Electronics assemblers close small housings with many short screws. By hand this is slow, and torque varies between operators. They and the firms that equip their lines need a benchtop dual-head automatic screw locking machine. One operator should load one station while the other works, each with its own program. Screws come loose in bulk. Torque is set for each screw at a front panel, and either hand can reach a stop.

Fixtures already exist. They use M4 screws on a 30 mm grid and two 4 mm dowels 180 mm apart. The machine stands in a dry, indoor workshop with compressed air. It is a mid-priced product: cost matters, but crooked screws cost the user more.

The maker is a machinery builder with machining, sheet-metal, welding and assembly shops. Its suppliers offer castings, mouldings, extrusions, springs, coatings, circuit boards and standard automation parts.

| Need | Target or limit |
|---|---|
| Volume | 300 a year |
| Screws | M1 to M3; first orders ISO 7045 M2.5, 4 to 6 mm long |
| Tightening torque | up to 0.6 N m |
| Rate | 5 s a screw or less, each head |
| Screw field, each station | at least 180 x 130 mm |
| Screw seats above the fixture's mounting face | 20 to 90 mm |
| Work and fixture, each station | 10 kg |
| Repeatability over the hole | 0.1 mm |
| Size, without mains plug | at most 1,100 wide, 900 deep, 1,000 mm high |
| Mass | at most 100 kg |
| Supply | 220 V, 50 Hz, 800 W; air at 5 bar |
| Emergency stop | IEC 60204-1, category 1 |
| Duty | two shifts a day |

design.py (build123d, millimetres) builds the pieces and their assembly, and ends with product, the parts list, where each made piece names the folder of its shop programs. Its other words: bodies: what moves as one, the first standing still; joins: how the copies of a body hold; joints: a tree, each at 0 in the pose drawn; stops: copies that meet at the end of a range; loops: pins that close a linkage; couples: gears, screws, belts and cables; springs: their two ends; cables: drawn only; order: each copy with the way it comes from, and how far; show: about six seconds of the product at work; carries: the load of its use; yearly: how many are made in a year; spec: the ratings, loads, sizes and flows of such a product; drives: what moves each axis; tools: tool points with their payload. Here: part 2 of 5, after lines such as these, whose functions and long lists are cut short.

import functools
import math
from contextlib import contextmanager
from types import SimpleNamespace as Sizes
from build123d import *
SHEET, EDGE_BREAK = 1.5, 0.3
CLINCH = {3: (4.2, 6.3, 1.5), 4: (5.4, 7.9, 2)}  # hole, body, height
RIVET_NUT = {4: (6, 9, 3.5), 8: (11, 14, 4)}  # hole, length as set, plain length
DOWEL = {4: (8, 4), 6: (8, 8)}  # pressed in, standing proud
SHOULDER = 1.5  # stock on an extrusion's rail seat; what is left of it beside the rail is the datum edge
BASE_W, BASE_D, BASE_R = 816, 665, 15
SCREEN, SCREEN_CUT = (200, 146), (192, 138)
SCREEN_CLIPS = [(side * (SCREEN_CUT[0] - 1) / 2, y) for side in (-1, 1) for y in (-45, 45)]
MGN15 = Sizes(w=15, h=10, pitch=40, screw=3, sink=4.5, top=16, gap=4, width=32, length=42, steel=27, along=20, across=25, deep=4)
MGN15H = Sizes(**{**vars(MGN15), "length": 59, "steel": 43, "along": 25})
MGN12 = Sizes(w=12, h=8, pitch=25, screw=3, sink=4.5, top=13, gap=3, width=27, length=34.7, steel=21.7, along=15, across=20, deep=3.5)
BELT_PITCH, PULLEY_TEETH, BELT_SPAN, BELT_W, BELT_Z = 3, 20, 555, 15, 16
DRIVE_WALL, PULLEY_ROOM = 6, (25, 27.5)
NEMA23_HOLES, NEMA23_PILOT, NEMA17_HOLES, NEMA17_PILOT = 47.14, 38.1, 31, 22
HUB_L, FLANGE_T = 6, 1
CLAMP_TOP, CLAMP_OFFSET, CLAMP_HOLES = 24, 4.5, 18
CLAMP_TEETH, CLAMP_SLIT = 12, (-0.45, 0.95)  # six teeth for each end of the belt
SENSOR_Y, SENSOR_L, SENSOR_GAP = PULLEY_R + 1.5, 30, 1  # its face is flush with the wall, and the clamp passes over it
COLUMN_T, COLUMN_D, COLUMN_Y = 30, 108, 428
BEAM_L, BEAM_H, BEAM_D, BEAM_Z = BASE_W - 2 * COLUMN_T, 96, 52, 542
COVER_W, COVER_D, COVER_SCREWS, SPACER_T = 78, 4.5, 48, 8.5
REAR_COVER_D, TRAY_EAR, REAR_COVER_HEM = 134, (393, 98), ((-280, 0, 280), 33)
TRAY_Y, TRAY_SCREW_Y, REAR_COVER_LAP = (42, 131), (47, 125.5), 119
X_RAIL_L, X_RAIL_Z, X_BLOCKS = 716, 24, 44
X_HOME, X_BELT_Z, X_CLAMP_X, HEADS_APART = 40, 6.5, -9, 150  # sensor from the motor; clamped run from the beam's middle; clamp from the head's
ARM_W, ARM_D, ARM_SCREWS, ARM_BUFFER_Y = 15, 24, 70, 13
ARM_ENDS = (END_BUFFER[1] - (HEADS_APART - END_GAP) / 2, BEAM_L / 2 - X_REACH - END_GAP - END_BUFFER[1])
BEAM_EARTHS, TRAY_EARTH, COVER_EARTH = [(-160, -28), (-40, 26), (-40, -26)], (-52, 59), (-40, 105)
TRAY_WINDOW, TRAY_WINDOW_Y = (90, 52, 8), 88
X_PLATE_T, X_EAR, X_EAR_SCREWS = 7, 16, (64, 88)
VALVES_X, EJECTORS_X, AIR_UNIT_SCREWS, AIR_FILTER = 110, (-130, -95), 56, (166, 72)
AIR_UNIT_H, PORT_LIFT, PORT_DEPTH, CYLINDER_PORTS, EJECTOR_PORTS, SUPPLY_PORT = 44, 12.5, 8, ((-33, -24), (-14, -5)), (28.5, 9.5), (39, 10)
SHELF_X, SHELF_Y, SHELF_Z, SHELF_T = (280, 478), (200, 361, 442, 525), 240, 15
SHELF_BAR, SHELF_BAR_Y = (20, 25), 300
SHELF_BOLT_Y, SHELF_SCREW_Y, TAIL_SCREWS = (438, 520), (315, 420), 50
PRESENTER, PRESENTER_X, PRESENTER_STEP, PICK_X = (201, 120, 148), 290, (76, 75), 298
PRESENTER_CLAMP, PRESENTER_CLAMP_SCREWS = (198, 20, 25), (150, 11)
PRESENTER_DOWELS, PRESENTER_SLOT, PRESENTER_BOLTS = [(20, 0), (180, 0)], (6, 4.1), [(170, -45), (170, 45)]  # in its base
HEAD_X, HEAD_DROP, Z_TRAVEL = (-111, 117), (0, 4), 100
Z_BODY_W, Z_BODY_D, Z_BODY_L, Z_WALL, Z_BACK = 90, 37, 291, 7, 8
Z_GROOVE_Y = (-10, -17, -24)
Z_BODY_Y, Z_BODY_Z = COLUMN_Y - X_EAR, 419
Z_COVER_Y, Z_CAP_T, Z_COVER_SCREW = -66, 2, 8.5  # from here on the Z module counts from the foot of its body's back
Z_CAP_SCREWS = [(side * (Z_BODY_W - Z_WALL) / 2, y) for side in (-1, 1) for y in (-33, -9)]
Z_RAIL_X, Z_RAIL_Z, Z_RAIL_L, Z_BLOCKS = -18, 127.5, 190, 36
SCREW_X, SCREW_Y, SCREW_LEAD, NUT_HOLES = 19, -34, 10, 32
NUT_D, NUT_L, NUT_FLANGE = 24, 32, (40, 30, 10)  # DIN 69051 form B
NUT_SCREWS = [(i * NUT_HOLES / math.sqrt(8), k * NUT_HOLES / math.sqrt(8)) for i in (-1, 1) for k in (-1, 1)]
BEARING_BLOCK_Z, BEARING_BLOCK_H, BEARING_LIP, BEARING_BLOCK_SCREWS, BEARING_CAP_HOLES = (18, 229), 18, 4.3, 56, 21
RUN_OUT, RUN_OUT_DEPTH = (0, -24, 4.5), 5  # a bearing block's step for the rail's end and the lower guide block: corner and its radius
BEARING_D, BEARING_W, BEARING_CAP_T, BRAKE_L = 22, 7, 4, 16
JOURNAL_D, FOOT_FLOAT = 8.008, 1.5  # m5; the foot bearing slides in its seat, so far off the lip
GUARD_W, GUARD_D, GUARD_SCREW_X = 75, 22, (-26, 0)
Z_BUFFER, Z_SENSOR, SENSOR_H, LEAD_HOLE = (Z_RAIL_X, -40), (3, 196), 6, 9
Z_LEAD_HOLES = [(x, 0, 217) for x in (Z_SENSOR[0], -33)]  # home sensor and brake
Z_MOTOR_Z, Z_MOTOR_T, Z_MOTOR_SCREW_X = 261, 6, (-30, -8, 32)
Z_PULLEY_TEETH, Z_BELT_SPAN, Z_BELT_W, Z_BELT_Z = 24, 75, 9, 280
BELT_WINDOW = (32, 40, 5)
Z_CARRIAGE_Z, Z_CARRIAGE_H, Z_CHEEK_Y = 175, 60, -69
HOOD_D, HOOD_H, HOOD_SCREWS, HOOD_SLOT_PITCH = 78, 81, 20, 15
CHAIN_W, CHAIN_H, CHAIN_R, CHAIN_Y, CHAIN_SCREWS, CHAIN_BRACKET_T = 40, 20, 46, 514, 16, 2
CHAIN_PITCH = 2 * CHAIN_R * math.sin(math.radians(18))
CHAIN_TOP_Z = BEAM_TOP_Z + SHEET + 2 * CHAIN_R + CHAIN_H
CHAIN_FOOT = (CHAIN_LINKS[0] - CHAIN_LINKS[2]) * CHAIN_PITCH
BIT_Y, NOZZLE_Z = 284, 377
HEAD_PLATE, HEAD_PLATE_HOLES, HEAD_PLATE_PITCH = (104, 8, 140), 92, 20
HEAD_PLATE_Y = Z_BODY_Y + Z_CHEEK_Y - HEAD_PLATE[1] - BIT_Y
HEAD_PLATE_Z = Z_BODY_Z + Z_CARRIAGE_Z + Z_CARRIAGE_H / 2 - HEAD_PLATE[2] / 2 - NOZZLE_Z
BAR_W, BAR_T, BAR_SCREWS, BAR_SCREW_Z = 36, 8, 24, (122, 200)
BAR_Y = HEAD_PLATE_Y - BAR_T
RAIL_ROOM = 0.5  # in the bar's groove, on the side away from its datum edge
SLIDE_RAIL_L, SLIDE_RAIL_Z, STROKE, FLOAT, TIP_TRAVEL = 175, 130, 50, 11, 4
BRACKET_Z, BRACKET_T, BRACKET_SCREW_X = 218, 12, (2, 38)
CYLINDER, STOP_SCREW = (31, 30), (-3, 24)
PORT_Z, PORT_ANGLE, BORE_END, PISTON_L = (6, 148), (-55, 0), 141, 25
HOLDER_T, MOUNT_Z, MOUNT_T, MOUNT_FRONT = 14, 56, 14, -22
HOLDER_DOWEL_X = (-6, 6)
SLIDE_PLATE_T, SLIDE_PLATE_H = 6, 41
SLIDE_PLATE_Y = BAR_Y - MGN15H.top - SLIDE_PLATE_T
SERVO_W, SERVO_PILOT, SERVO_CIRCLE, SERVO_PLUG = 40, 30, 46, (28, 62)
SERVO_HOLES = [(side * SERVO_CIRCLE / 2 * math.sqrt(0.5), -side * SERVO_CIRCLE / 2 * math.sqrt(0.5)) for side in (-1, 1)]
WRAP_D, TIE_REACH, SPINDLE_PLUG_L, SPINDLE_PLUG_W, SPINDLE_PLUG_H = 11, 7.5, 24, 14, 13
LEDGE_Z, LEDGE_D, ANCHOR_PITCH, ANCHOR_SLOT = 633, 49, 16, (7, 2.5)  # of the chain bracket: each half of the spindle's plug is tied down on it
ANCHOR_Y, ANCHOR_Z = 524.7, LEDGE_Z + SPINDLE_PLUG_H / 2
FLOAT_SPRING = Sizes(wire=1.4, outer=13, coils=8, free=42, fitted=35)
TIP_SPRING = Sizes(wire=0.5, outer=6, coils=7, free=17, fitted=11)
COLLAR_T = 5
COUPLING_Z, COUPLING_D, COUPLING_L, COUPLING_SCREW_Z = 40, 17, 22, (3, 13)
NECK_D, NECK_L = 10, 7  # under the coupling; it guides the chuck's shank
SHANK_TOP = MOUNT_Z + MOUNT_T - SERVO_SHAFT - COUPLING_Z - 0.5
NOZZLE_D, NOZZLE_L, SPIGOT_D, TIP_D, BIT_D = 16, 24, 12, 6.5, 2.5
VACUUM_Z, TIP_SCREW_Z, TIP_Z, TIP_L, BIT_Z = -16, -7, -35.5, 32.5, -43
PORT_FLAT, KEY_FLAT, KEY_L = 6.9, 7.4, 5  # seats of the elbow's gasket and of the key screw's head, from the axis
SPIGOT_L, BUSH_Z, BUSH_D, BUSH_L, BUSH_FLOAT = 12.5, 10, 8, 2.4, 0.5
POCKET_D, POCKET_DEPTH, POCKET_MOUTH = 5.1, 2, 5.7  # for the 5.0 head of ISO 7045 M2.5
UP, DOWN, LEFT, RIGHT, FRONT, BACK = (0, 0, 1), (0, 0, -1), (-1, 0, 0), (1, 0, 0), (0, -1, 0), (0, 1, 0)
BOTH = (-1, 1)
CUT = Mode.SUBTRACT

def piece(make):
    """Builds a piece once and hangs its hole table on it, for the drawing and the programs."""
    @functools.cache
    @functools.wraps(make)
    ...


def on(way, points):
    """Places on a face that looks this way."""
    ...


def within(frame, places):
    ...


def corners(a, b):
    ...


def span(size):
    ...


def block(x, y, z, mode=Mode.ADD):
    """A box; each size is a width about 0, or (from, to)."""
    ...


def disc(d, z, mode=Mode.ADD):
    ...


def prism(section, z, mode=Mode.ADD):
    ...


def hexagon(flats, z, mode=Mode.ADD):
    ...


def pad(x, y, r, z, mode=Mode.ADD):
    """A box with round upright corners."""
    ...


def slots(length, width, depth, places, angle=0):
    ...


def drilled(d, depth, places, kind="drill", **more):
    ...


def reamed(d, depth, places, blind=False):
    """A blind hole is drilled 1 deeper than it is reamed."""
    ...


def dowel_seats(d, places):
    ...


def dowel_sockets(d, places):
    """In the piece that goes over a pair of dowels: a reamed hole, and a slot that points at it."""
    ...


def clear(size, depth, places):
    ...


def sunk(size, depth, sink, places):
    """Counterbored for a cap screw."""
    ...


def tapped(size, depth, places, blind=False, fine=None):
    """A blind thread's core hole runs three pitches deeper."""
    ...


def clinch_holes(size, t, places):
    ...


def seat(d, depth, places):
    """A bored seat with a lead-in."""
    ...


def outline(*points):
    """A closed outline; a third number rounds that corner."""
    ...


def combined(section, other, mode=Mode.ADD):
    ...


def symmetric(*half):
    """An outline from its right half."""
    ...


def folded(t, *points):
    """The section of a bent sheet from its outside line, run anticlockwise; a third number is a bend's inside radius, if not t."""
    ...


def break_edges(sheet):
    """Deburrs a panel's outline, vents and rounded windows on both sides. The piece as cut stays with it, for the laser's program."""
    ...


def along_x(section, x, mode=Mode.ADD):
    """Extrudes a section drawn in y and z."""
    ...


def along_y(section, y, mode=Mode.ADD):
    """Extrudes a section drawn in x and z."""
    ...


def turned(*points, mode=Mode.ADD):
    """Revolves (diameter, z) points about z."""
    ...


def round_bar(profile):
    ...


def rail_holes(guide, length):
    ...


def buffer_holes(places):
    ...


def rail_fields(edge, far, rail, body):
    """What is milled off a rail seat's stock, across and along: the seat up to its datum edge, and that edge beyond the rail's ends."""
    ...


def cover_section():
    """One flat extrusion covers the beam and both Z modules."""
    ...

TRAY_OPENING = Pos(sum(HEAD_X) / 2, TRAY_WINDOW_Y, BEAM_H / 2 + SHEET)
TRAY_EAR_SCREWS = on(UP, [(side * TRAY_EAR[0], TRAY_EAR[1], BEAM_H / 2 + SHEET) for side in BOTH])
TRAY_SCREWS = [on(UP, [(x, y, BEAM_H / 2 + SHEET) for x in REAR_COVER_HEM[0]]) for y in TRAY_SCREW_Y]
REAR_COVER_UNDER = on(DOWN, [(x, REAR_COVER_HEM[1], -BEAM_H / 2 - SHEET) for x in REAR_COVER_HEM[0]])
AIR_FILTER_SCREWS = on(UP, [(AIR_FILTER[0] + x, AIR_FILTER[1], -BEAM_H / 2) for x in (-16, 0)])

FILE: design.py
CHAIN_FOOT_SCREWS = [on(DOWN, [(x + side * CHAIN_FOOT, CHAIN_Y - COLUMN_Y + k * CHAIN_SCREWS / 2, BEAM_H / 2) for k in BOTH]) for side, x in zip(BOTH, HEAD_X)]


@piece
def make_chain_tray():
    top = BEAM_H / 2 + SHEET
    with BuildPart() as tray:
        block(BEAM_L - 1, TRAY_Y, (top - SHEET, top))
        block(2 * TRAY_EAR[0] + 14, (TRAY_Y[0], COLUMN_D), (top - SHEET, top))  # ears on the columns
        clear(4, SHEET, TRAY_EAR_SCREWS)
        clear(3, SHEET, TRAY_SCREWS[0] + TRAY_SCREWS[1] + CHAIN_FOOT_SCREWS[0] + CHAIN_FOOT_SCREWS[1])
        reamed(4, SHEET, on(UP, [(*TRAY_EARTH, top)]))  # earth stud
        with Locations(TRAY_OPENING):  # cables to the chains
            pad(*TRAY_WINDOW, (-SHEET, 0), CUT)
        break_edges(tray)
    return tray.part


@piece
def make_beam_rear_cover():  # pulls off to the rear and bares X motors and valves
    top, foot = BEAM_H / 2, -BEAM_H / 2 - SHEET
    with BuildPart() as cover:
        along_x(folded(SHEET, (26, foot), (REAR_COVER_D, foot), (REAR_COVER_D, top), (REAR_COVER_LAP, top)), BEAM_L - 1)
        clear(3, SHEET, REAR_COVER_UNDER + AIR_FILTER_SCREWS)
        clinch_holes(3, SHEET, within(Pos(0, 0, -SHEET), TRAY_SCREWS[1]))
        reamed(4, SHEET, on(DOWN, [(*COVER_EARTH, foot)]))  # earth stud
        slots(40, 22, SHEET, on(DOWN, [(AIR_FILTER[0] - 8, AIR_FILTER[1] + 38, foot)]))  # tubes to the air filter
        break_edges(cover)
    return cover.part


X_BLOCK_PLACES = corners(X_BLOCKS, 2 * X_RAIL_Z)
X_BLOCK_SCREWS = on(FRONT, [(x + u, -X_PLATE_T, z + v) for x, z in X_BLOCK_PLACES for u, v in corners(MGN15.along, MGN15.across)])
X_CLAMP_SCREWS = on(FRONT, [(X_CLAMP_X + side * CLAMP_HOLES / 2, -X_PLATE_T, X_BELT_Z - CLAMP_OFFSET) for side in BOTH])
X_ARM_SCREWS = on(FRONT, [(side * ARM_SCREWS / 2, -X_PLATE_T, 0) for side in BOTH])
X_EAR_DOWELS = on(FRONT, [(0, -X_EAR, side * X_EAR_SCREWS[1] / 2) for side in BOTH])
ARM_BUFFERS = [on((side, 0, 0), [(x, ARM_BUFFER_Y, 0)])[0] for side, x in zip(BOTH, ARM_ENDS)]


@piece
def make_x_carriage():  # its ears pass over and under the beam's cover
    with BuildPart() as carriage:
        block(Z_BODY_W, (-X_EAR, 0), BEAM_H)
        block(Z_BODY_W, (-X_EAR, -X_PLATE_T), COVER_W + 2, CUT)
        sunk(3, X_PLATE_T, 4.5, X_BLOCK_SCREWS)
        sunk(3, X_PLATE_T, 3.5, X_CLAMP_SCREWS)
        sunk(4, X_PLATE_T, 4.2, X_ARM_SCREWS)
        dowel_seats(4, X_EAR_DOWELS)
        tapped(4, 10, on(FRONT, [(x, -X_EAR, z) for x, z in corners(*X_EAR_SCREWS)]), blind=True)
    return carriage.part


@piece
def make_belt_arm():
    """Holds the belt clamp, and a buffer at each end: one meets the column, the other the second head's."""
    reach = BEAM_D - CLAMP_TOP
    with BuildPart() as arm:
        block(ARM_ENDS, (0, ARM_D), ARM_W)
        with Locations((X_CLAMP_X, 0)):
            block(CLAMP_TEETH * BELT_PITCH, (ARM_D, reach), (X_BELT_Z - CLAMP_OFFSET - 3, ARM_W / 2))
        clear(3, reach, within(Pos(0, X_PLATE_T), X_CLAMP_SCREWS))
        tapped(4, 9, within(Pos(0, X_PLATE_T), X_ARM_SCREWS), blind=True)
        buffer_holes(ARM_BUFFERS)
    return arm.part


# ---------------------------------------------------------------- shelves
PRESENTER_CLAMP_X = sum(SHELF_X) / 2 - 2


def shelf(side):
    """Its origin is where its top meets the column's outer front edge."""
    inner, outer = (side * (x - BASE_W / 2) for x in SHELF_X)
    front, back, joint, _ = (y - COLUMN_Y for y in SHELF_Y)
    clamps = corners(PRESENTER_CLAMP_SCREWS[0], PRESENTER[1] + 2 * PRESENTER_CLAMP_SCREWS[1])
    presenter = Pos(side * (PRESENTER_X - BASE_W / 2), BIT_Y - COLUMN_Y) * Rot(0, 0, 90 - 90 * side)
    with BuildPart() as plate:
        prism(outline((inner, front, 4), (outer, front, 4), (outer, joint, 2), (side * 0.5, joint, 2), (side * 0.5, back, 10), (inner, back, 4)), (-SHELF_T, 0))
        tapped(4, 10, on(UP, [(side * (PRESENTER_CLAMP_X - BASE_W / 2) + x, BIT_Y - COLUMN_Y + y) for x, y in clamps]), blind=True)
        tapped(5, 10, on(DOWN, [(side * SHELF_BAR[0] / 2, y - COLUMN_Y, -SHELF_T) for y in SHELF_SCREW_Y]), blind=True)
        dowel_seats(4, within(presenter, on(UP, PRESENTER_DOWELS)))
        clear(4, SHELF_T, within(presenter, on(UP, PRESENTER_BOLTS)))
    return plate.part


@piece
def make_left_shelf():
    return shelf(-1)


@piece
def make_right_shelf():
    return shelf(1)


TAIL_Y = (SHELF_Y[2] + SHELF_Y[3]) / 2


@piece
def make_shelf_tail():
    width = SHELF_X[1] - BASE_W / 2 - 0.5
    with BuildPart() as tail:
        with Locations((width / 2 + 0.5, 0)):
            pad(width, SHELF_Y[3] - SHELF_Y[2] - 1, 2, (-SHELF_T, 0))
        tapped(5, 10, on(DOWN, [(SHELF_BAR[0] / 2, side * TAIL_SCREWS / 2, -SHELF_T) for side in BOTH]), blind=True)
    return tail.part


PRESENTER_CLAMP_BOLTS = on(UP, [(side * PRESENTER_CLAMP_SCREWS[0] / 2, -PRESENTER_CLAMP_SCREWS[1], SHEET) for side in BOTH])


@piece
def make_presenter_clamp():
    length, foot, height = PRESENTER_CLAMP
    with BuildPart() as clamp:
        along_x(folded(SHEET, (-foot, 0), (0, 0), (0, height)), length)
        slots(7, 4.5, SHEET, PRESENTER_CLAMP_BOLTS, 90)
    return clamp.part


SHELF_BAR_SCREWS = on(DOWN, [(0, y - COLUMN_Y, -SHELF_BAR[1] / 2) for y in (*SHELF_SCREW_Y, TAIL_Y - TAIL_SCREWS / 2, TAIL_Y + TAIL_SCREWS / 2)])


@piece
def make_shelf_bar():
    width, height = SHELF_BAR
    with BuildPart() as bar:
        block(width, (SHELF_BAR_Y - COLUMN_Y, SHELF_Y[3] + 3 - COLUMN_Y), height)
        fillet(bar.edges().filter_by(Axis.Z), 0.5)
        clear(6, width, on(RIGHT, [(width / 2, y - COLUMN_Y, 0) for y in SHELF_BOLT_Y]))
        sunk(5, height, 9, SHELF_BAR_SCREWS)
    return bar.part


# ---------------------------------------------------------------- Z modules
Z_BODY_SCREWS = on(FRONT, [(x, -Z_BACK, BEAM_Z - Z_BODY_Z + z) for x, z in corners(*X_EAR_SCREWS)])
Z_BLOCK_BOLTS = on(BACK, [(side * BEARING_BLOCK_SCREWS / 2, 0, z + BEARING_BLOCK_H / 2) for side in BOTH for z in BEARING_BLOCK_Z])
Z_MOTOR_BOLTS = on(FRONT, [(x, -Z_BACK, Z_MOTOR_Z + Z_MOTOR_T / 2) for x in Z_MOTOR_SCREW_X])
Z_COVER_SCREWS = on(FRONT, [(side * COVER_SCREWS / 2, 0, z) for side in BOTH for z in (Z_COVER_SCREW - Z_CAP_T, Z_BODY_L + Z_CAP_T - Z_COVER_SCREW)])
Z_EDGE, Z_STOCK_X = Z_RAIL_X - MGN12.w / 2, 32
Z_SEATS = [(x, (-Z_BACK - SHOULDER, -Z_BACK), z) for x, z in rail_fields(Z_EDGE, Z_STOCK_X + 1, [Z_RAIL_Z + v for v in span(Z_RAIL_L)], Z_BODY_L)]


def z_body_section():
    half, stock = Z_BODY_W / 2, (Z_EDGE - 3, Z_STOCK_X)
    grooves = [p for y in Z_GROOVE_Y for p in ((half, y + 1), (half - 0.6, y), (half, y - 1))]
    channel = symmetric((half, 0, 1), *grooves, (half, -Z_BODY_D, 1), (half - Z_WALL, -Z_BODY_D, 0.5), (half - Z_WALL, -Z_BACK, 0.5))
    return combined(channel, outline(*((x, 0) for x in stock), *((x, -Z_BACK - SHOULDER) for x in stock[::-1])))


@piece
def make_z_body():
    with BuildPart() as body:
        prism(z_body_section(), (0, Z_BODY_L))
        for field in Z_SEATS:  # rail and bearing blocks lie on one milled plane
            block(*field, CUT)
        dowel_sockets(4, on(BACK, [(0, 0, BEAM_Z - Z_BODY_Z + side * X_EAR_SCREWS[1] / 2) for side in BOTH]))
        with Locations(*on(BACK, [(SCREW_X, 0, Z_BODY_L)])):  # belt window
            pad(*BELT_WINDOW, (-Z_BACK, 0), CUT)
        sunk(4, Z_BACK, 4.5, Z_BODY_SCREWS + Z_BLOCK_BOLTS)
        sunk(3, Z_BACK, 3.5, Z_MOTOR_BOLTS)
        tapped(3, Z_BACK, on(FRONT, [(Z_RAIL_X, -Z_BACK, Z_RAIL_Z + z) for z in rail_holes(MGN12, Z_RAIL_L)] + [(Z_SENSOR[0], -Z_BACK, Z_SENSOR[1])]))
        drilled(LEAD_HOLE, Z_BACK, on(BACK, Z_LEAD_HOLES))
        for way, z in ((DOWN, 0), (UP, Z_BODY_L)):
            tapped(3, 8, on(way, [(x, y, z) for x, y in Z_CAP_SCREWS]), blind=True)
    return body.part


@piece
def make_z_cover():
    with BuildPart() as cover:
        prism(cover_section(), (-Z_CAP_T, Z_BODY_L + Z_CAP_T))
        chamfer(cover.faces().filter_by(Axis.Z).edges(), EDGE_BREAK)
        clear(4, COVER_D, Z_COVER_SCREWS)
    return cover.part


@piece
def make_z_cap():
    front = Z_COVER_Y + COVER_D
    with BuildPart() as cap:
        along_x(folded(Z_CAP_T, (-30, Z_CAP_T), (front, Z_CAP_T), (front, -13)), COVER_W - 5)
        block(Z_BODY_W, (-Z_BODY_D - 1, 0), (0, Z_CAP_T))
        clear(3, Z_CAP_T, on(UP, [(x, y, Z_CAP_T) for x, y in Z_CAP_SCREWS]))
        clinch_holes(4, Z_CAP_T, on(FRONT, [(side * COVER_SCREWS / 2, front, Z_CAP_T - Z_COVER_SCREW) for side in BOTH]))
    return cap.part


Z_FACE_Y = Z_COVER_Y + 8
Z_BLOCK_SCREWS = on(FRONT, [(Z_RAIL_X + x, Z_FACE_Y, side * Z_BLOCKS / 2 + z) for side in BOTH for x, z in corners(MGN12.across, MGN12.along)])
Z_NUT_SCREWS = on(UP, [(SCREW_X + x, SCREW_Y + y, Z_CARRIAGE_H / 2) for x, y in NUT_SCREWS])
Z_BOSS_Y = -Z_BACK - SENSOR_H - 3
Z_TARGET = on(BACK, [(Z_SENSOR[0], Z_BOSS_Y, 11.5)])  # a steel screw head, 0.8 from the home sensor
Z_CHEEK_SCREWS = on(FRONT, [(x, Z_CHEEK_Y, z) for x, z in corners(HEAD_PLATE_HOLES, 2 * HEAD_PLATE_PITCH)])


@piece
def make_z_carriage():
    """Its wings leave the module between body and cover, and its cheeks pass the cover's edges."""
    inner, half, back, wing = Z_BODY_W / 2 - Z_WALL - 1, HEAD_PLATE[0] / 2, -Z_BACK - MGN12.top, -Z_BODY_D - 2
    cheek = COVER_W / 2 + 1.5
    with BuildPart() as carriage:
        prism(symmetric((inner, back), (inner, wing), (half, wing), (half, Z_CHEEK_Y), (cheek, Z_CHEEK_Y), (cheek, Z_FACE_Y)), Z_CARRIAGE_H)
        block((-2, inner), (back, Z_BOSS_Y), Z_CARRIAGE_H)  # round the ball nut
        drilled(14, Z_CARRIAGE_H, on(UP, [(SCREW_X, SCREW_Y, Z_CARRIAGE_H / 2)]))
        seat(NUT_D + 0.05, NUT_L + 1, on(UP, [(SCREW_X, SCREW_Y, Z_CARRIAGE_H / 2)]))
        tapped(4, 8, Z_NUT_SCREWS + Z_TARGET, blind=True)
        sunk(3, back - Z_FACE_Y, 5, Z_BLOCK_SCREWS)
        tapped(5, 12, Z_CHEEK_SCREWS, blind=True)
    return carriage.part


BEARING_BLOCK_Y = SCREW_Y - 19
GUARD_SCREWS = on(FRONT, [(x, BEARING_BLOCK_Y, BEARING_BLOCK_H / 2) for x in GUARD_SCREW_X])


@piece
def make_bearing_block():
    h, half = BEARING_BLOCK_H, Z_BODY_W / 2 - Z_WALL - 0.5
    with BuildPart() as housing:
        prism(symmetric((half, BEARING_BLOCK_Y), (half, -Z_BACK - 6), (half - 6, -Z_BACK)), (0, h))  # the brake's lead passes a corner
        prism(outline((-half, RUN_OUT[1]), RUN_OUT, (RUN_OUT[0], 0), (-half, 0)), (h - RUN_OUT_DEPTH, h), CUT)
        drilled(18, h, on(UP, [(SCREW_X, SCREW_Y, h)]))
        seat(BEARING_D + 0.01, h - BEARING_LIP, on(UP, [(SCREW_X, SCREW_Y, h)]))  # H7; a pair stands 0.3 proud, for the cap to clamp
        for way, z in ((DOWN, 0), (UP, h)):  # the brake below, the cap above
            tapped(3, 6, on(way, [(SCREW_X + x, SCREW_Y + y, z) for x, y in corners(BEARING_CAP_HOLES, BEARING_CAP_HOLES)]), blind=True)
        tapped(4, h, on(UP, [(*Z_BUFFER, h)]))
        tapped(3, 6, GUARD_SCREWS, blind=True)
        tapped(4, 10, on(BACK, [(side * BEARING_BLOCK_SCREWS / 2, -Z_BACK, h / 2) for side in BOTH]), blind=True)
    return housing.part


@piece
def make_pulley_guard():  # keeps fingers from the belt, in the gap beside the cover
    half, front, top = GUARD_W / 2, BEARING_BLOCK_Y - SHEET, Z_BODY_L - 0.5 - BEARING_BLOCK_Z[1]
    with BuildPart() as guard:
        prism(folded(SHEET, (-half, front + GUARD_D), (-half, front), (half, front), (half, front + GUARD_D)), (BEARING_BLOCK_H + 0.5, top))
        block(GUARD_W - 4 * SHEET - 3, (front, BEARING_BLOCK_Y), (2, top))
        clear(3, SHEET, within(Pos(0, -SHEET), GUARD_SCREWS))
    return guard.part


@piece
def make_bearing_cap():
    with BuildPart() as cap:
        pad(33, 33, 4, (0, BEARING_CAP_T))
        drilled(18, BEARING_CAP_T, on(DOWN, [(0, 0)]))
        clear(3, BEARING_CAP_T, on(DOWN, corners(BEARING_CAP_HOLES, BEARING_CAP_HOLES)))
    return cap.part


Z_MOTOR = (SCREW_X, SCREW_Y + Z_BELT_SPAN)
Z_MOTOR_SCREWS = on(UP, [(Z_MOTOR[0] + x, Z_MOTOR[1] + y, Z_MOTOR_T) for x, y in corners(NEMA17_HOLES, NEMA17_HOLES)])


@piece
def make_z_motor_plate():
    with BuildPart() as plate:
        prism(symmetric((Z_BODY_W / 2 - 2, 0), (Z_BODY_W / 2 - 2, HOOD_D - SHEET, 3)), (0, Z_MOTOR_T))
        slots(NEMA17_PILOT + 3, NEMA17_PILOT + 0.2, Z_MOTOR_T, on(UP, [(*Z_MOTOR, Z_MOTOR_T)]), 90)  # NEMA 17, slotted for belt tension
        slots(6.4, 3.4, Z_MOTOR_T, Z_MOTOR_SCREWS, 90)
        tapped(3, 9, on(FRONT, [(x, 0, Z_MOTOR_T / 2) for x in Z_MOTOR_SCREW_X]), blind=True)
        tapped(3, 8, on(BACK, [(side * HOOD_SCREWS / 2, HOOD_D - SHEET, Z_MOTOR_T / 2) for side in BOTH]), blind=True)
    return plate.part


HOOD_SCREW_Z = Z_MOTOR_Z + Z_MOTOR_T / 2 - Z_BODY_L - Z_CAP_T


@piece
def make_motor_hood():
    half = Z_BODY_W / 2
    with BuildPart() as hood:
        prism(folded(SHEET, (half, 0.5), (half, HOOD_D), (-half, HOOD_D), (-half, 0.5)), (-HOOD_H, -2 * SHEET - 0.5))
        along_x(folded(SHEET, (HOOD_D, -10), (HOOD_D, 0), (0.5, 0)), Z_BODY_W - 4 * SHEET - 1)
        for side in BOTH:
            block((side * half, side * (half - SHEET)), (0.5, HOOD_D - 2 * SHEET - 0.5), (-10, 0))
            slots(48, 5, SHEET, on((side, 0, 0), [(side * half, 43, -20 - k * HOOD_SLOT_PITCH) for k in range(4)]))
        clear(3, SHEET, on(BACK, [(side * HOOD_SCREWS / 2, HOOD_D, HOOD_SCREW_Z) for side in BOTH]))
    return hood.part


CHAIN_HEAD_SCREWS = on(UP, [(0, CHAIN_Y - Z_BODY_Y - HOOD_D + side * CHAIN_SCREWS / 2, CHAIN_BRACKET_T) for side in BOTH])
CHAIN_BRACKET_SCREWS = on(BACK, [(side * HOOD_SCREWS / 2, CHAIN_BRACKET_T, Z_BODY_Z + Z_MOTOR_Z + Z_MOTOR_T / 2 - CHAIN_TOP_Z) for side in BOTH])
ANCHORS = on(UP, [(side * ANCHOR_PITCH / 2, ANCHOR_Y - Z_BODY_Y - HOOD_D, LEDGE_Z - CHAIN_TOP_Z) for side in BOTH])


@piece
def make_chain_bracket():
    t, foot = CHAIN_BRACKET_T, LEDGE_Z - CHAIN_TOP_Z - CHAIN_BRACKET_T
    with BuildPart() as bracket:
        along_x(folded(t, (40, t), (0, t), (0, foot), (LEDGE_D, foot)), 32)
        clear(3, t, CHAIN_HEAD_SCREWS + CHAIN_BRACKET_SCREWS)
        slots(*ANCHOR_SLOT, t, [place * Pos(0, side * (SPINDLE_PLUG_W + ANCHOR_SLOT[1]) / 2) for place in ANCHORS for side in BOTH])
    return bracket.part


# ---------------------------------------------------------------- air slide, spindle and nozzle
BAR_BOLTS = [(side * BAR_SCREWS / 2, z) for side in BOTH for z in BAR_SCREW_Z]
BRACKET_BOLTS = [(x, BRACKET_Z + BRACKET_T / 2) for x in BRACKET_SCREW_X]


@piece
def make_head_plate():
    width, t, height = HEAD_PLATE
    with BuildPart() as plate:
        along_y(symmetric((width / 2, -height / 2, 3), (width / 2, height / 2, 3)), (0, t))
        sunk(5, t, 5, on(FRONT, [(side * HEAD_PLATE_HOLES / 2, 0, k * HEAD_PLATE_PITCH) for side in BOTH for k in range(-3, 4)]))  # height in steps
        sunk(4, t, 4.5, on(BACK, [(x, t, z - HEAD_PLATE_Z) for x, z in BAR_BOLTS + BRACKET_BOLTS]))
    return plate.part


@piece
def make_slide_bar():
    with BuildPart() as bar:
        block(BAR_W, (-1, BAR_T), (HOLDER_T, BRACKET_Z))
        block((-MGN15.w / 2, MGN15.w / 2 + RAIL_ROOM), (-1, 0), (HOLDER_T, BRACKET_Z), CUT)  # its left flank lines the rail up with the nozzle
        reamed(4, DOWEL[4][0] + 1, on(DOWN, [(x, BAR_T / 2, HOLDER_T) for x in HOLDER_DOWEL_X]))
        tapped(3, BAR_T, on(FRONT, [(0, 0, SLIDE_RAIL_Z + z) for z in rail_holes(MGN15, SLIDE_RAIL_L)]))
        tapped(4, BAR_T + 1, on(FRONT, [(x, -1, z) for x, z in BAR_BOLTS]))
        tapped(4, 10, on(DOWN, [(side * BAR_SCREWS / 2, BAR_T / 2, HOLDER_T) for side in BOTH]), blind=True)
    return bar.part


@piece
def make_cylinder_bracket():
    with BuildPart() as bracket:
        prism(outline((-10, 17, 2), (45, 17, 6), (45, HEAD_PLATE_Y), (-10, HEAD_PLATE_Y)), (0, BRACKET_T))
        tapped(16, BRACKET_T, on(UP, [(*CYLINDER, BRACKET_T)]))  # ISO 6432 nose, M16 x 1.5
        tapped(5, BRACKET_T, on(UP, [(*STOP_SCREW, BRACKET_T)]))
        tapped(4, 10, on(BACK, [(x, HEAD_PLATE_Y, BRACKET_T / 2) for x in BRACKET_SCREW_X]), blind=True)
    return bracket.part


SLIDE_SCREW_X = [side * MGN15H.across / 2 for side in BOTH]


@piece
def make_slide_plate():
    with BuildPart() as plate:
        block(MGN15H.width + 2, (0, SLIDE_PLATE_T), (0, SLIDE_PLATE_H))
        clear(3, SLIDE_PLATE_T, on(FRONT, [(x, 0, MOUNT_T / 2) for x in SLIDE_SCREW_X]))
        sunk(3, SLIDE_PLATE_T, 3.5, on(FRONT, [(x, 0, MOUNT_T / 2 + MGN15H.along) for x in SLIDE_SCREW_X]))
    return plate.part


@piece
def make_spindle_mount():
    half, back, (x, y) = SERVO_W / 2, SLIDE_PLATE_Y, CYLINDER
    lug = [(half, y - 16, 4.5), (x + 9, y - 16, 3), (x + 9, y + 9, 3), (x - 9, y + 9, 3), (x - 9, back, 4.5)]
    with BuildPart() as mount:
        prism(outline((-half, MOUNT_FRONT, 2), (half, MOUNT_FRONT, 2), *lug, (-half, back, 1)), (0, MOUNT_T))
        drilled(COUPLING_D + 2, MOUNT_T, on(UP, [(0, 0, MOUNT_T)]))
        seat(SERVO_PILOT + 0.05, 3, on(UP, [(0, 0, MOUNT_T)]))  # 40 mm servo flange
        tapped(4, 6, on(UP, [(*p, MOUNT_T) for p in SERVO_HOLES]), blind=True)
        drilled(6.3, MOUNT_T, on(UP, [(*CYLINDER, MOUNT_T)]))  # loose, so that rod and rail needn't be in line
        sunk(3, back - MOUNT_FRONT, 2.5, on(FRONT, [(u, MOUNT_FRONT, MOUNT_T / 2) for u in SLIDE_SCREW_X]))
    return mount.part


HOLDER_SCREWS = on(DOWN, [(side * BAR_SCREWS / 2, BAR_Y + BAR_T / 2, 0) for side in BOTH])
HOLDER_NOSE, HOLDER_SPARE = 13, on(DOWN, [(13, 13, 0)])


@piece
def make_nozzle_holder():
    with BuildPart() as holder:
        prism(symmetric((HOLDER_NOSE, -HOLDER_NOSE, 5), (HOLDER_NOSE, 6, 7), (BAR_W / 2, 11, 2), (BAR_W / 2, HEAD_PLATE_Y + 1.5)), (0, HOLDER_T))
        drilled(5, HOLDER_T, on(DOWN, [(0, 0, 0)]))
        seat(SPIGOT_D, SPIGOT_L + 0.1, on(DOWN, [(0, 0, 0)]))  # the lip above it keeps the seal bush in
        dowel_sockets(4, on(UP, [(x, BAR_Y + BAR_T / 2, HOLDER_T) for x in HOLDER_DOWEL_X]))
        tapped(3, 8, HOLDER_SPARE, blind=True)
        sunk(4, HOLDER_T, 6, HOLDER_SCREWS)
        tapped(5, HOLDER_NOSE - SPIGOT_D / 2 + 1, on(RIGHT, [(HOLDER_NOSE, 0, HOLDER_T / 2)]))
    return holder.part


# From the spindle mount's top: stop face, spring guide, collar
SPRING_ROD = [(8, FLOAT), (9, FLOAT + 0.5), (9, FLOAT_SPRING.fitted), (14, FLOAT_SPRING.fitted), (14, FLOAT_SPRING.fitted + COLLAR_T)]


@piece
def make_spring_rod():
    with BuildPart() as rod:
        round_bar(SPRING_ROD)
        tapped(5, 12, on(DOWN, [(0, 0, FLOAT)]), blind=True)
        tapped(6, 12, on(UP, [(0, 0, SPRING_ROD[-1][1])]), blind=True)
    return rod.part


def coil(spring):
    with BuildPart() as tube:
        disc(spring.outer, (0, spring.fitted))
        disc(spring.outer - 2 * spring.wire, (0, spring.fitted), CUT)
    return tube.part


@piece
def make_float_spring():
    return coil(FLOAT_SPRING)


@piece
def make_tip_spring():
    return coil(TIP_SPRING)


COUPLING = [(NECK_D, -NECK_L), (NECK_D, 0), (COUPLING_D, 0), (COUPLING_D, COUPLING_L)]


@piece
def make_coupling():
    with BuildPart() as coupling:
        round_bar(COUPLING)
        reamed(8, NECK_L + COUPLING_L, on(DOWN, [(0, 0, -NECK_L)]))
        tapped(4, 5.5, on(BACK, [(0, COUPLING_D / 2, z) for z in COUPLING_SCREW_Z]))
    return coupling.part

NOZZLE = [(SPIGOT_D - 1, SPIGOT_L), (SPIGOT_D - 0.04, SPIGOT_L - 0.5), (SPIGOT_D - 0.04, 0), (NOZZLE_D, 0), (NOZZLE_D, -NOZZLE_L)]
NOZZLE_FLATS = [(PORT_FLAT, (VACUUM_Z - 5, VACUUM_Z + 5)), (KEY_FLAT, (VACUUM_Z, TIP_SCREW_Z + 4))]


@piece
def make_nozzle_body():
    top, mouth, spring_seat = on(UP, [(0, 0, SPIGOT_L)]), on(DOWN, [(0, 0, -NOZZLE_L)]), TIP_Z + TIP_L + TIP_SPRING.fitted
    with BuildPart() as body:
        round_bar(NOZZLE)
        drilled(4, SPIGOT_L - spring_seat, top)
        drilled(BUSH_D + 2 * BUSH_FLOAT, SPIGOT_L - BUSH_Z, top, "counterbore")
        reamed(TIP_D, NOZZLE_L + TIP_Z + TIP_L + TIP_TRAVEL + 2, mouth, blind=True)
        drilled(TIP_D - 0.2, NOZZLE_L + spring_seat, mouth, "counterbore")
        for x, z in NOZZLE_FLATS:
            block((x, NOZZLE_D), NOZZLE_D, z, CUT)
        tapped(5, PORT_FLAT - 2, on(RIGHT, [(PORT_FLAT, 0, VACUUM_Z)]))  # vacuum port
        tapped(3, KEY_L, on(RIGHT, [(KEY_FLAT, 0, TIP_SCREW_Z)]))
    return body.part


NOZZLE_TIP = [(TIP_D - 0.26, 0), (TIP_D - 0.06, 0.3), (TIP_D - 0.06, TIP_L)]
TIP_FLAT = KEY_FLAT - KEY_L - 0.2
TIP_FLAT_Z = (TIP_SCREW_Z - TIP_Z - 1.5 - TIP_TRAVEL, TIP_SCREW_Z - TIP_Z + 1.5)


@piece
def make_nozzle_tip():
    with BuildPart() as tip:
        round_bar(NOZZLE_TIP)
        drilled(BIT_D + 2 * BUSH_FLOAT, TIP_L, on(DOWN, [(0, 0, 0)]))  # air passes round the bit
        drilled(POCKET_D, POCKET_DEPTH, on(DOWN, [(0, 0, 0)]), "counterbore", countersink=POCKET_MOUTH)
        turned((0, 0), (POCKET_MOUTH, 0), (0, POCKET_MOUTH / 2), mode=CUT)  # lead-in
        block((TIP_FLAT, TIP_D), TIP_D, TIP_FLAT_Z, CUT)  # the key screw, tight on its head, stays 0.2 off this flat
        drilled(2.5, 2.2, on(RIGHT, [(TIP_D / 2, 0, VACUUM_Z - TIP_Z - TIP_TRAVEL / 2)]))
    return tip.part


SEAL_BUSH = [(BUSH_D - 0.4, 0), (BUSH_D, 0.2), (BUSH_D, BUSH_L)]


@piece
def make_seal_bush():  # floats sideways with the bit; the vacuum draws its face onto the floor of its recess
    with BuildPart() as bush:
        round_bar(SEAL_BUSH)
        reamed(BIT_D + 0.05, BUSH_L, on(DOWN, [(0, 0, 0)]))
    return bush.part


# ---------------------------------------------------------------- standard parts
KEY = {3: 2.5, 4: 3, 5: 4, 6: 5, 8: 6}
CAP_HEAD = {3: 5.5, 4: 7, 5: 8.5, 6: 10, 8: 13}


def shank(d, length):
    return (0, -length), (0.78 * d, -length), (d, 0.11 * d - length), (d, 0)


def cap_screw(d, length):
    with BuildPart() as screw:
        turned(*shank(d, length), (CAP_HEAD[d], 0), (CAP_HEAD[d], 0.9 * d), (0.9 * CAP_HEAD[d], d), (0, d))
        hexagon(KEY[d], (0.45 * d, d), CUT)
    return screw.part


def low_head_screw(d, length):
    """As DIN 7984."""
    with BuildPart() as screw:
        turned(*shank(d, length), (CAP_HEAD[d], 0), (CAP_HEAD[d], 0.6 * d), (0.9 * CAP_HEAD[d], 0.7 * d), (0, 0.7 * d))
        hexagon(KEY[d] - 1, (0.2 * d, d), CUT)
    return screw.part


def button_screw(d, length):
    with BuildPart() as screw:
        turned(*shank(d, length), (1.9 * d, 0), (1.9 * d, 0.08 * d), (1.45 * d, 0.55 * d, 0.5 * d), (0, 0.55 * d))
        hexagon(KEY[d] - 0.5, (0.2 * d, d), CUT)
    return screw.part


def set_screw(d, length):
    with BuildPart() as screw:
        turned(*shank(d, length), (0, 0))
        hexagon(d / 2, (-2, 0), CUT)
    return screw.part


def shoulder_screw(d, shoulder, thread):
    """As ISO 7379, from the underside of its head."""
    with BuildPart() as screw:
        turned(*shank(d - 1, shoulder + thread)[:-1], (d - 1, -shoulder), (d - 0.04, -shoulder), (d - 0.04, 0), (d + 4, 0), (d + 4, d / 2 + 1.5, 0.5), (0, d / 2 + 1.5))
        hexagon(d / 2, (2, d), CUT)
    return screw.part


def rivet_nut(size):
    d, length, _ = RIVET_NUT[size]
    with BuildPart() as body:
        turned((size, 0), (d + 2, 0), (d, -1), (d, -length), (size, -length))
    return body.part


def clinch_nut(size):
    hole, d, height = CLINCH[size]
    with BuildPart() as body:
        turned((size, height), (d, height), (d, 0), (hole, 0), (hole, -0.9), (size, -0.9))
    return body.part


def nut(d, flats, height):
    with BuildPart() as body:
        hexagon(flats, (0, height))
        turned((d, 0), (flats, 0), (1.2 * flats, 0.06 * flats), (1.2 * flats, height - 0.06 * flats), (flats, height), (d, height), mode=Mode.INTERSECT)
    return body.part


def ring(bore, outside, height):
    with BuildPart() as body:
        disc(outside, (0, height))
        if bore:
            disc(bore, (0, height), CUT)
    return body.part


def dowel(d):
    with BuildPart() as pin:
        disc(d, (0, sum(DOWEL[d])))
        chamfer(pin.edges().filter_by(GeomType.CIRCLE), d / 10)
    return pin.part


def make_edge_strip():
    length, width, r = TRAY_WINDOW
    with BuildPart() as strip:
        pad(length + 6, width + 6, r + 3, (-SHEET - 1, 1))
        pad(length + 6, width + 6, r + 3, (-SHEET, 0), CUT)
        pad(length, width, r, (-SHEET, 0))
        pad(length - 2, width - 2, r - 1, (-SHEET - 1, 1), CUT)
    return strip.part


def stud_buffer(d, height, thread, length):
    with BuildPart() as buffer:
        turned(*shank(thread, length), (d, 0), (0.9 * d, height, 1), (0, height))
    return buffer.part


def make_grommet():
    with BuildPart() as grommet:
        turned((7, 2), (14, 2, 1), (14, 0), (10, 0), (10, -SHEET), (11.4, -SHEET), (9.6, -SHEET - 2), (7, -SHEET - 2))
    return grommet.part


def make_lead_grommet():
    with BuildPart() as sleeve:
        turned((7.5, 1), (12, 1), (12, 0), (LEAD_HOLE + 0.04, 0), (LEAD_HOLE + 0.04, 0.5 - DRIVE_WALL), (LEAD_HOLE - 0.6, -DRIVE_WALL), (7.5, -DRIVE_WALL))
    return sleeve.part


# ---------------------------------------------------------------- guides and drives
def rail_section(guide, play=0.0):
    half, h = guide.w / 2 + play, guide.h
    return symmetric((half, -play), (half, 0.45 * h), (half - 1.2, 0.58 * h), (half - 1.2, 0.68 * h), (half, 0.8 * h), (half, h + play))


def guide_rail(guide, length):
    with BuildPart() as rail:
        along_x(rail_section(guide), length)
        with Locations(*[(x, 0, guide.h) for x in rail_holes(guide, length)]):
            CounterBoreHole(guide.screw / 2 + 0.25, guide.screw, guide.sink)
    return rail.part


def guide_block(guide, capped=True):
    with BuildPart() as carriage:
        block(guide.steel, guide.width, (guide.gap, guide.top))
        if capped:
            block(guide.length, guide.width - 1, (guide.gap, guide.top - 0.6))
        along_x(rail_section(guide, 0.05), guide.length, CUT)
        with Locations(*corners(guide.along, guide.across)):
            disc(3, (guide.top - guide.deep, guide.top), CUT)
    return carriage.part


def block_ends(guide, inner, outer, screwed=False):
    """The ball returns of a block, or its wipers with the screws that pass through them."""
    with BuildPart() as ends:
        for side in BOTH:
            block((side * inner / 2, side * outer / 2), guide.width - 1, (guide.gap, guide.top - 0.6))
        along_x(rail_section(guide, 0.05), outer, CUT)
        with Locations(*[p for side in BOTH for p in on((side, 0, 0), [(side * outer / 2, y, guide.h) for y in span(guide.across)])]):
            disc(2, ((guide.steel - outer) / 2, 0), Mode.ADD if screwed else CUT)
            if screwed:
                disc(3.6, (0, 1.2))
    return ends.part


def axis_motor(length):
    with BuildPart() as motor:
        block(56.4, 56.4, (-length, 0))
        chamfer(motor.edges().filter_by(Axis.Z), 3)
        with Locations(*corners(NEMA23_HOLES, NEMA23_HOLES)):
            disc(5.1, (-5, 0), CUT)
        with Locations(*corners(56.4, 56.4)):
            pad(19, 19, 4.5, (-length, -5), CUT)
        pad(36, 50, 4, (-length - 20, -length))  # encoder
        disc(NEMA23_PILOT, (0, 1.6))
        block(14, (25, 28), (-length - 16, -length - 4))  # socket
        disc(8.1, (16 - length, 1.6), CUT)
        disc(30.4, (20 - length, -9.8), CUT)
    return motor.part


def motor_shaft(d, length, inside, rotor_d, rotor_l):
    with BuildPart() as shaft:
        turned((0, -inside), (d, -inside), (d, length - 0.4), (d - 0.8, length), (0, length))
        disc(rotor_d, (4 - inside, 4 - inside + rotor_l))
        block(d, (d / 2 - 0.5, d), (5, length), CUT)
    return shaft.part


def make_z_motor():
    with BuildPart() as motor:
        block(42.3, 42.3, (-48, 0))
        chamfer(motor.edges().filter_by(Axis.Z), 4)
        pad(40, 22, 3, (-53, -48))  # encoder
        disc(NEMA17_PILOT, (0, 2))
        block((-31, -21), 16, (-28, -16))  # socket
        disc(5.1, (-30, 2), CUT)
        disc(22.4, (-26, -7.8), CUT)
        with Locations(*corners(NEMA17_HOLES, NEMA17_HOLES)):
            disc(3, (-4.5, 0), CUT)
    return motor.part


BELT_BACK, BELT_LAND, BELT_TOOTH = 0.85, 0.38, 1.15  # HTD 3M, from the pitch line


def tooth_row(count, play=0.0):
    """Corners of a belt's teeth: along the pitch line, and outside it."""
    flank = [(0.9 + play, -BELT_LAND), (0.55 + play, -BELT_LAND - BELT_TOOTH - play)]
    return [((k + 0.5) * BELT_PITCH + u, h) for k in range(count) for u, h in [(-u, h) for u, h in flank] + flank[::-1]]


def hub_z(belt):
    """From a belt's middle to its pulley's set screw."""
    return (belt + 1.5 + HUB_L) / 2 + FLANGE_T


def pulley(teeth, belt, bore, screw=None):
    """Centred on its belt; screw is the height of its set screw, which lies among the teeth or in a hub below them."""
    r, face = teeth * BELT_PITCH / (2 * math.pi), belt + 1.5
    rim = face / 2 + FLANGE_T
    with BuildPart() as wheel:
        prism(outline(*[((r + h) * math.sin(s / r), (r + h) * math.cos(s / r)) for s, h in tooth_row(teeth, 0.08)]), face)
        for side in BOTH:
            disc(round(2 * r + 3.5), (side * face / 2, side * rim))
        if screw:
            disc(16, (-rim, -rim - HUB_L))
        if screw is not None:
            with Locations(*on(BACK, [(0, 0, screw)])):
                disc(3, (0, r), CUT)
        disc(bore, 50, CUT)
    return wheel.part


def timing_belt(teeth, centres, width):
    r = teeth * BELT_PITCH / (2 * math.pi)
    half = centres + math.pi * r

    def point(s, h):
        u = s % half
        a = max(u - centres, 0) / r
        x, y = min(u, centres) + (r + h) * math.sin(a), (r + h) * math.cos(a)
        return (x, y, 0) if s < half else (centres - x, -y, 0)

    with BuildPart() as belt:
        with BuildSketch(mode=Mode.PRIVATE) as back:
            SlotCenterPoint((centres / 2, 0), (0, 0), 2 * (r + BELT_BACK))
        toothed = Wire.make_polygon([point(s, h) for s, h in tooth_row(round(2 * half / BELT_PITCH))])
        prism(Face(back.wire(), [toothed]), width)
    return belt.part


def make_home_sensor():
    with BuildPart() as sensor:
        pad(25, 6, 1, (0, SENSOR_H))
        with Locations((0, 0, SENSOR_H)):
            block(7, 6, (-2, 0), CUT)
            Hole(1.6)
    return sensor.part


def make_barrel_sensor():
    with BuildPart() as sensor:
        turned((0, 0), (7, 0), (8, -0.5), (8, 4 - SENSOR_L), (6.5, 4 - SENSOR_L), (6.5, -SENSOR_L), (0, -SENSOR_L))
    return sensor.part


SCREW_FOOT_Z = BEARING_BLOCK_Z[0] + BEARING_LIP + FOOT_FLOAT + BEARING_W
SCREW_HEAD_Z = BEARING_BLOCK_Z[1] + BEARING_LIP
SCREW_NUT_Z = SCREW_HEAD_Z + 2 * BEARING_W


def make_ball_screw():
    low, top = BEARING_BLOCK_Z[0] - BRAKE_L + 1, Z_BELT_Z + 6
    with BuildPart() as screw:
        turned((0, low), (7, low), (7.97, low + 0.5), (7.97, BEARING_BLOCK_Z[0] + 1), (JOURNAL_D, BEARING_BLOCK_Z[0] + 2), (JOURNAL_D, SCREW_FOOT_Z), (12, SCREW_FOOT_Z),
               (12, SCREW_HEAD_Z), (8, SCREW_HEAD_Z), (8, SCREW_NUT_Z + 9), (5, SCREW_NUT_Z + 12, 5), (5, top - 0.4), (4.2, top), (0, top))
        block(5, (2, 3), (top - 22, top), CUT)  # flat for the pulley
        block(8, (3.5, 4), (low, BEARING_BLOCK_Z[0]), CUT)  # flat for the brake's hub
    return screw.part


def make_ball_nut():
    d, flats, t = NUT_FLANGE
    with BuildPart() as body:
        disc(d, (0, t))
        block(flats, d, (0, t), Mode.INTERSECT)
        disc(NUT_D, (-NUT_L, 0))
        disc(12.06, (-NUT_L, t), CUT)
        with Locations(*NUT_SCREWS, *[(0, side * NUT_HOLES / 2) for side in BOTH]):
            disc(4.5, (0, t), CUT)
    return body.part


def make_brake():
    with BuildPart() as brake:
        disc(37, (-BRAKE_L, 0))
        disc(14.1, (-BRAKE_L, 0), CUT)
        with Locations(*corners(BEARING_CAP_HOLES, BEARING_CAP_HOLES)):
            disc(3.4, (-BRAKE_L, 0), CUT)
            disc(6, (-BRAKE_L, -11), CUT)
    return brake.part


def make_brake_hub():
    with BuildPart() as hub:
        disc(14, (1 - BRAKE_L, 0))
        disc(8, (1 - BRAKE_L, 0), CUT)
        block(6, (3.5, 5), (1 - BRAKE_L, 0))
    return hub.part


CHAIN_TIE_X, CHAIN_TONGUE = 7, 34
CHAIN_NUTS = on(FRONT, [(CHAIN_PITCH, CHAIN_H / 2 - 1.2, side * CHAIN_SCREWS / 2) for side in BOTH])


def chain_link(outer, end=False):
    """From its pivot along x; the chain bends toward -y. An inner link's pins ride in an outer link's cheeks."""
    pitch, top, half = CHAIN_PITCH, CHAIN_H / 2, CHAIN_W / 2
    waist = (top + 0.3, pitch + top if end else pitch - top - 0.3)
    with BuildPart() as link:
        block(waist, CHAIN_H, CHAIN_W)
        block(waist, (2 - top, top - 2 - end), CHAIN_W - 6, CUT)
        block((0.2, pitch - 0.2), (top - 2, top), CHAIN_W - 6.4)
        block((4, pitch - 4), (-top, 2 - top), CHAIN_W - 6.4)
        for side in BOTH:
            skin = (side * (half - 1.4), side * half)
            cheek = skin if outer else (side * (half - 3), side * (half - 1.6))
            block((0, pitch), CHAIN_H, cheek)
            block((5, pitch - 5), CHAIN_H, skin)
            block((top + 0.3, pitch - top - 0.3), CHAIN_H, (side * 3.5, side * 4.5))  # separators
            with Locations(*[(0, 0), (pitch, 0)][:2 - end]):
                disc(CHAIN_H, cheek)
                if outer:
                    disc(10.3, cheek, CUT)
                else:
                    disc(CHAIN_H + 0.5, skin, CUT)
                    disc(10, (cheek[1], side * (half - 0.3)))
        if end:  # open over its two nuts, with a tongue for a cable tie
            block((pitch - 6, pitch + top), (-top, 0), CHAIN_W - 6, CUT)
            block((pitch + 4, pitch + top), CHAIN_H, CHAIN_W, CUT)
            block((pitch + 4, pitch + top), (top - 3, top - 1.1), CHAIN_TONGUE)
            with Locations(*CHAIN_NUTS):
                hexagon(5.6, (0, 3), CUT)
                disc(3.4, 6, CUT)
    return link.part


def make_bundle_tie():
    top, half = CHAIN_H / 2 - 1.1, CHAIN_TONGUE / 2
    with BuildPart() as tie:
        along_x(outline((top + 1, half + 1, 1), (-7.4, half + 1, 3), (-7.4, -half - 1, 3), (top + 1, -half - 1, 1)), 3.5)
        along_x(outline((top, half), (-6.4, half, 2), (-6.4, -half, 2), (top, -half)), 3.5, CUT)
        block(5.5, (-11, -7), 5)
    return tie.part


# ---------------------------------------------------------------- spindle and pneumatics
def make_servo_flange():
    with BuildPart() as flange:
        pad(SERVO_W, SERVO_W, 2, (0, 12))
        disc(SERVO_PILOT, (-2.5, 0))
        disc(8.1, (-2.5, 12), CUT)
        with Locations(*SERVO_HOLES):
            disc(4.5, (0, 5), CUT)
            block(8.5, 8.5, (5, 12), CUT)
    return flange.part


def make_servo_motor():
    with BuildPart() as motor:
        block(SERVO_W, SERVO_W, (12, 55))
        chamfer(motor.edges().filter_by(Axis.Z), 2.5)
        pad(SERVO_W - 2, SERVO_W - 2, 4, (55, 57))
        pad(SERVO_W, SERVO_W, 5, (57, 85))  # encoder
        fillet(motor.edges().group_by(Axis.Z)[-1], 1.5)
        with Locations(*SERVO_HOLES):
            block(8.5, 8.5, (12, 85), CUT)
        with Locations((SERVO_PLUG[0] - 1, 0)):  # plug, with the two leads looped under it
            pad(15, 14, 3, (SERVO_PLUG[1] - 10, SERVO_PLUG[1]))
        with Locations(*on(RIGHT, [(23, -5, 48), (28, 3, 44.5)])):
            Torus(8, 2)
        disc(8.1, (12, 50), CUT)
        disc(18.6, (15.8, 46), CUT)
    return motor.part


def make_cable_tie():
    with BuildPart() as tie:
        pad(SERVO_W + 1.6, SERVO_W + 1.6, 5.8, 4.5)
        pad(SERVO_W, SERVO_W, 5, 4.5, CUT)
        block((SERVO_W / 2, SERVO_W / 2 + 5), (9, 15), 7)
    return tie.part


def make_loom_tie():
    """Round a spindle's wrapped leads, and the vacuum tube above them."""
    with BuildPart() as tie:
        for grow, mode in ((0.8, Mode.ADD), (0, CUT)):
            disc(WRAP_D + 2 * grow, 2.5, mode)
            with Locations((TIE_REACH / 2, 0)):
                pad(TIE_REACH + 4 + 2 * grow, 4.2 + 2 * grow, 2 + grow, 2.5, mode)
        block((TIE_REACH + 2.2, TIE_REACH + 6), 4.5, 4.5)
    return tie.part


def make_anchor_tie():
    """Round one half of a spindle's plug, and through the chain bracket's ledge."""
    half = SPINDLE_PLUG_W / 2
    with BuildPart() as tie:
        along_x(symmetric((half + 1, -CHAIN_BRACKET_T - 1, 1), (half + 1, SPINDLE_PLUG_H + 1, 1)), 3.6)
        block(3.6, SPINDLE_PLUG_W, (-CHAIN_BRACKET_T, SPINDLE_PLUG_H), CUT)
        block(5.5, (half + 0.5, half + 4.5), (4, 9))
    return tie.part


def make_spindle_plug():
    with BuildPart() as plug:
        pad(SPINDLE_PLUG_L, SPINDLE_PLUG_W, 2, SPINDLE_PLUG_H)
        block(12, 5, (0, 8.5))  # latch
    return plug.part


def make_bit_chuck():
    with BuildPart() as chuck:
        turned((0, SHANK_TOP), (8, SHANK_TOP), (8, -NECK_L), (NECK_D, -NECK_L), (12.5, -8), (12.5, -19), (10, -21), (10, -24), (4, -24), (4, -6), (0, -6))
        block(8, (3.5, 4), (0, SHANK_TOP), CUT)
    return chuck.part


def make_bit():
    tip = BIT_Z - COUPLING_Z
    with BuildPart() as bit:
        turned((0, -6), (4, -6), (4, -24), (BIT_D, -25), (BIT_D, tip + 2), (0.8, tip), (0, tip))
        with Locations(*corners(3.6, 3.6)):
            block(3, 3, (tip, tip + 2.5), CUT)  # cross point
    return bit.part


CYLINDER_L, ROD_END = 173, BRACKET_Z + BRACKET_T - MOUNT_Z - MOUNT_T - FLOAT_SPRING.fitted - COLLAR_T + 10


def make_cylinder():
    """Stands on its nose's shoulder; its ports face x."""
    with BuildPart() as body:
        turned((6.1, -17), (16, -17), (16, 0), (20, 0), (20, 13), (17.3, 14), (17.3, 140), (20, 141), (20, 155), (16, 156), (16, CYLINDER_L),
               (6.1, CYLINDER_L), (6.1, BORE_END), (16, BORE_END), (16, 13), (6.1, 13))
        with Locations(*on(RIGHT, [(9.5, 0, z) for z in PORT_Z])):
            disc(9, (0, 1), CUT)
            disc(5, (-5, 0), CUT)
    return body.part


def make_cylinder_rod():
    with BuildPart() as rod:
        disc(6, (-ROD_END, CYLINDER_L + 77))
        disc(15.9, (BORE_END - STROKE - PISTON_L, BORE_END - STROKE))  # piston: the adjuster ends its way down, the cylinder's own bumper its way up
        hexagon(13, (CYLINDER_L, CYLINDER_L + 4))  # stroke adjuster
        turned((0, CYLINDER_L + 4), (15, CYLINDER_L + 4), (15, CYLINDER_L + 71, 2), (0, CYLINDER_L + 71))
        hexagon(10, (CYLINDER_L + 71, CYLINDER_L + 75))
    return rod.part


def elbow(throttle):
    """An M5 push-in elbow; its tube leaves along y."""
    with BuildPart() as body:
        disc(5, (-3, 0))
        disc(7.4, (0, 0.5))  # gasket
        hexagon(7.5, (0.5, 5))
        turned((0, 5), (9.5, 5), (9.5, 16, 1.5), (0, 16))
        if throttle:
            turned((0, 16), (7, 16), (7, 19), (4, 19), (4, 22), (6, 22), (6, 26), (0, 26))
        with Locations(*on(BACK, [(0, 0, 11)])):
            disc(9, (0, 15))
            disc(7, (15, 17))
            disc(4, (4, 17), CUT)
            disc(2, (0, 4), CUT)
        disc(2.2, (-3.5, 12.5), CUT)
    return body.part


def make_reed_switch():
    with BuildPart() as switch:
        disc(19.3, 5)
        block(6, (8, 14.5), 22)
        disc(17.3, 22, CUT)
        block(16.3, (-12, 0), 5, CUT)
    return switch.part


def make_vacuum_filter():
    with BuildPart() as body:
        half = [(4, 24), (9, 24), (9, 19), (17, 16), (17, 10), (15, 10)]
        turned(*half, *((d, -z) for d, z in reversed(half)))
    return body.part


def push_in(d, places):
    with Locations(*places):
        disc(d, (-PORT_DEPTH, 0), CUT)


def make_air_filter():
    with BuildPart() as body:
        block((-24, 10), 22, (-14, 0))
        turned((0, -14), (17, -14), (17, -19), (20, -21), (20, -65, 4), (0, -65))
        with PolarLocations(10, 6):
            block(3, 4, (-58, -28), CUT)  # the bowl guard's windows
        with Locations((-16, 0), (0, 0)):
            disc(3, (-8, 0), CUT)
        with Locations(*on(BACK, [(x, 11, -8) for x in (-16, 0)])):
            disc(10, (0, 5))
            disc(6, (5 - PORT_DEPTH, 5), CUT)
    return body.part


def make_valve_manifold():
    """Lies on the beam's back, z away from it."""
    with BuildPart() as manifold:
        block(78, AIR_UNIT_SCREWS + 12, (0, 5))
        block(78, AIR_UNIT_H, (5, 20))
        with GridLocations(19, 0, 4, 1):
            pad(18, AIR_UNIT_H, 1, (20, 42))
        push_in(4, on(FRONT, [(x, -AIR_UNIT_H / 2, PORT_LIFT) for pair in CYLINDER_PORTS for x in pair]))
        push_in(4, on(BACK, [(x, AIR_UNIT_H / 2, PORT_LIFT) for x in EJECTOR_PORTS]))
        push_in(6, on(RIGHT, [(*SUPPLY_PORT, PORT_LIFT)]))
        with Locations(*[(0, side * AIR_UNIT_SCREWS / 2) for side in BOTH]):
            disc(4.5, (0, 5), CUT)
    return manifold.part


def make_ejector():
    with BuildPart() as ejector:
        block(20, AIR_UNIT_SCREWS + 12, (0, 5))
        pad(20, AIR_UNIT_H, 2, (5, 30))
        push_in(4, [place for way in (FRONT, BACK) for place in on(way, [(0, way[1] * AIR_UNIT_H / 2, PORT_LIFT)])])
        pad(20, 26, 2, (30, 42))  # vacuum switch
        with Locations(*[(0, side * AIR_UNIT_SCREWS / 2) for side in BOTH]):
            disc(4.5, (0, 5), CUT)
    return ejector.part


def make_air_inlet():
    with BuildPart() as union:
        hexagon(17, (0, 5))
        disc(14, (-22, 34))
        disc(20, (9, 25))  # sleeve: slid back, it shuts the supply and vents the machine
        disc(6, (-22, 34), CUT)
    return union.part


# ---------------------------------------------------------------- controls and electrics
def make_touch_panel():
    with BuildPart() as panel:
        pad(*SCREEN, 5, (0, 4.5))
        chamfer(panel.edges().group_by(Axis.Z)[-1], 1)
        block(156, 90, (3.5, 4.5), CUT)
        pad(SCREEN_CUT[0] - 1, SCREEN_CUT[1] - 1, 2, (-9, 0))
        pad(180, 106, 5, (-29, -9))
        with Locations(*SCREEN_CLIPS):
            block(8, 12, (-8, -5), CUT)
    return panel.part


def make_screen():
    with BuildPart() as glass:
        block(156, 90, (3.5, 4))
    return glass.part
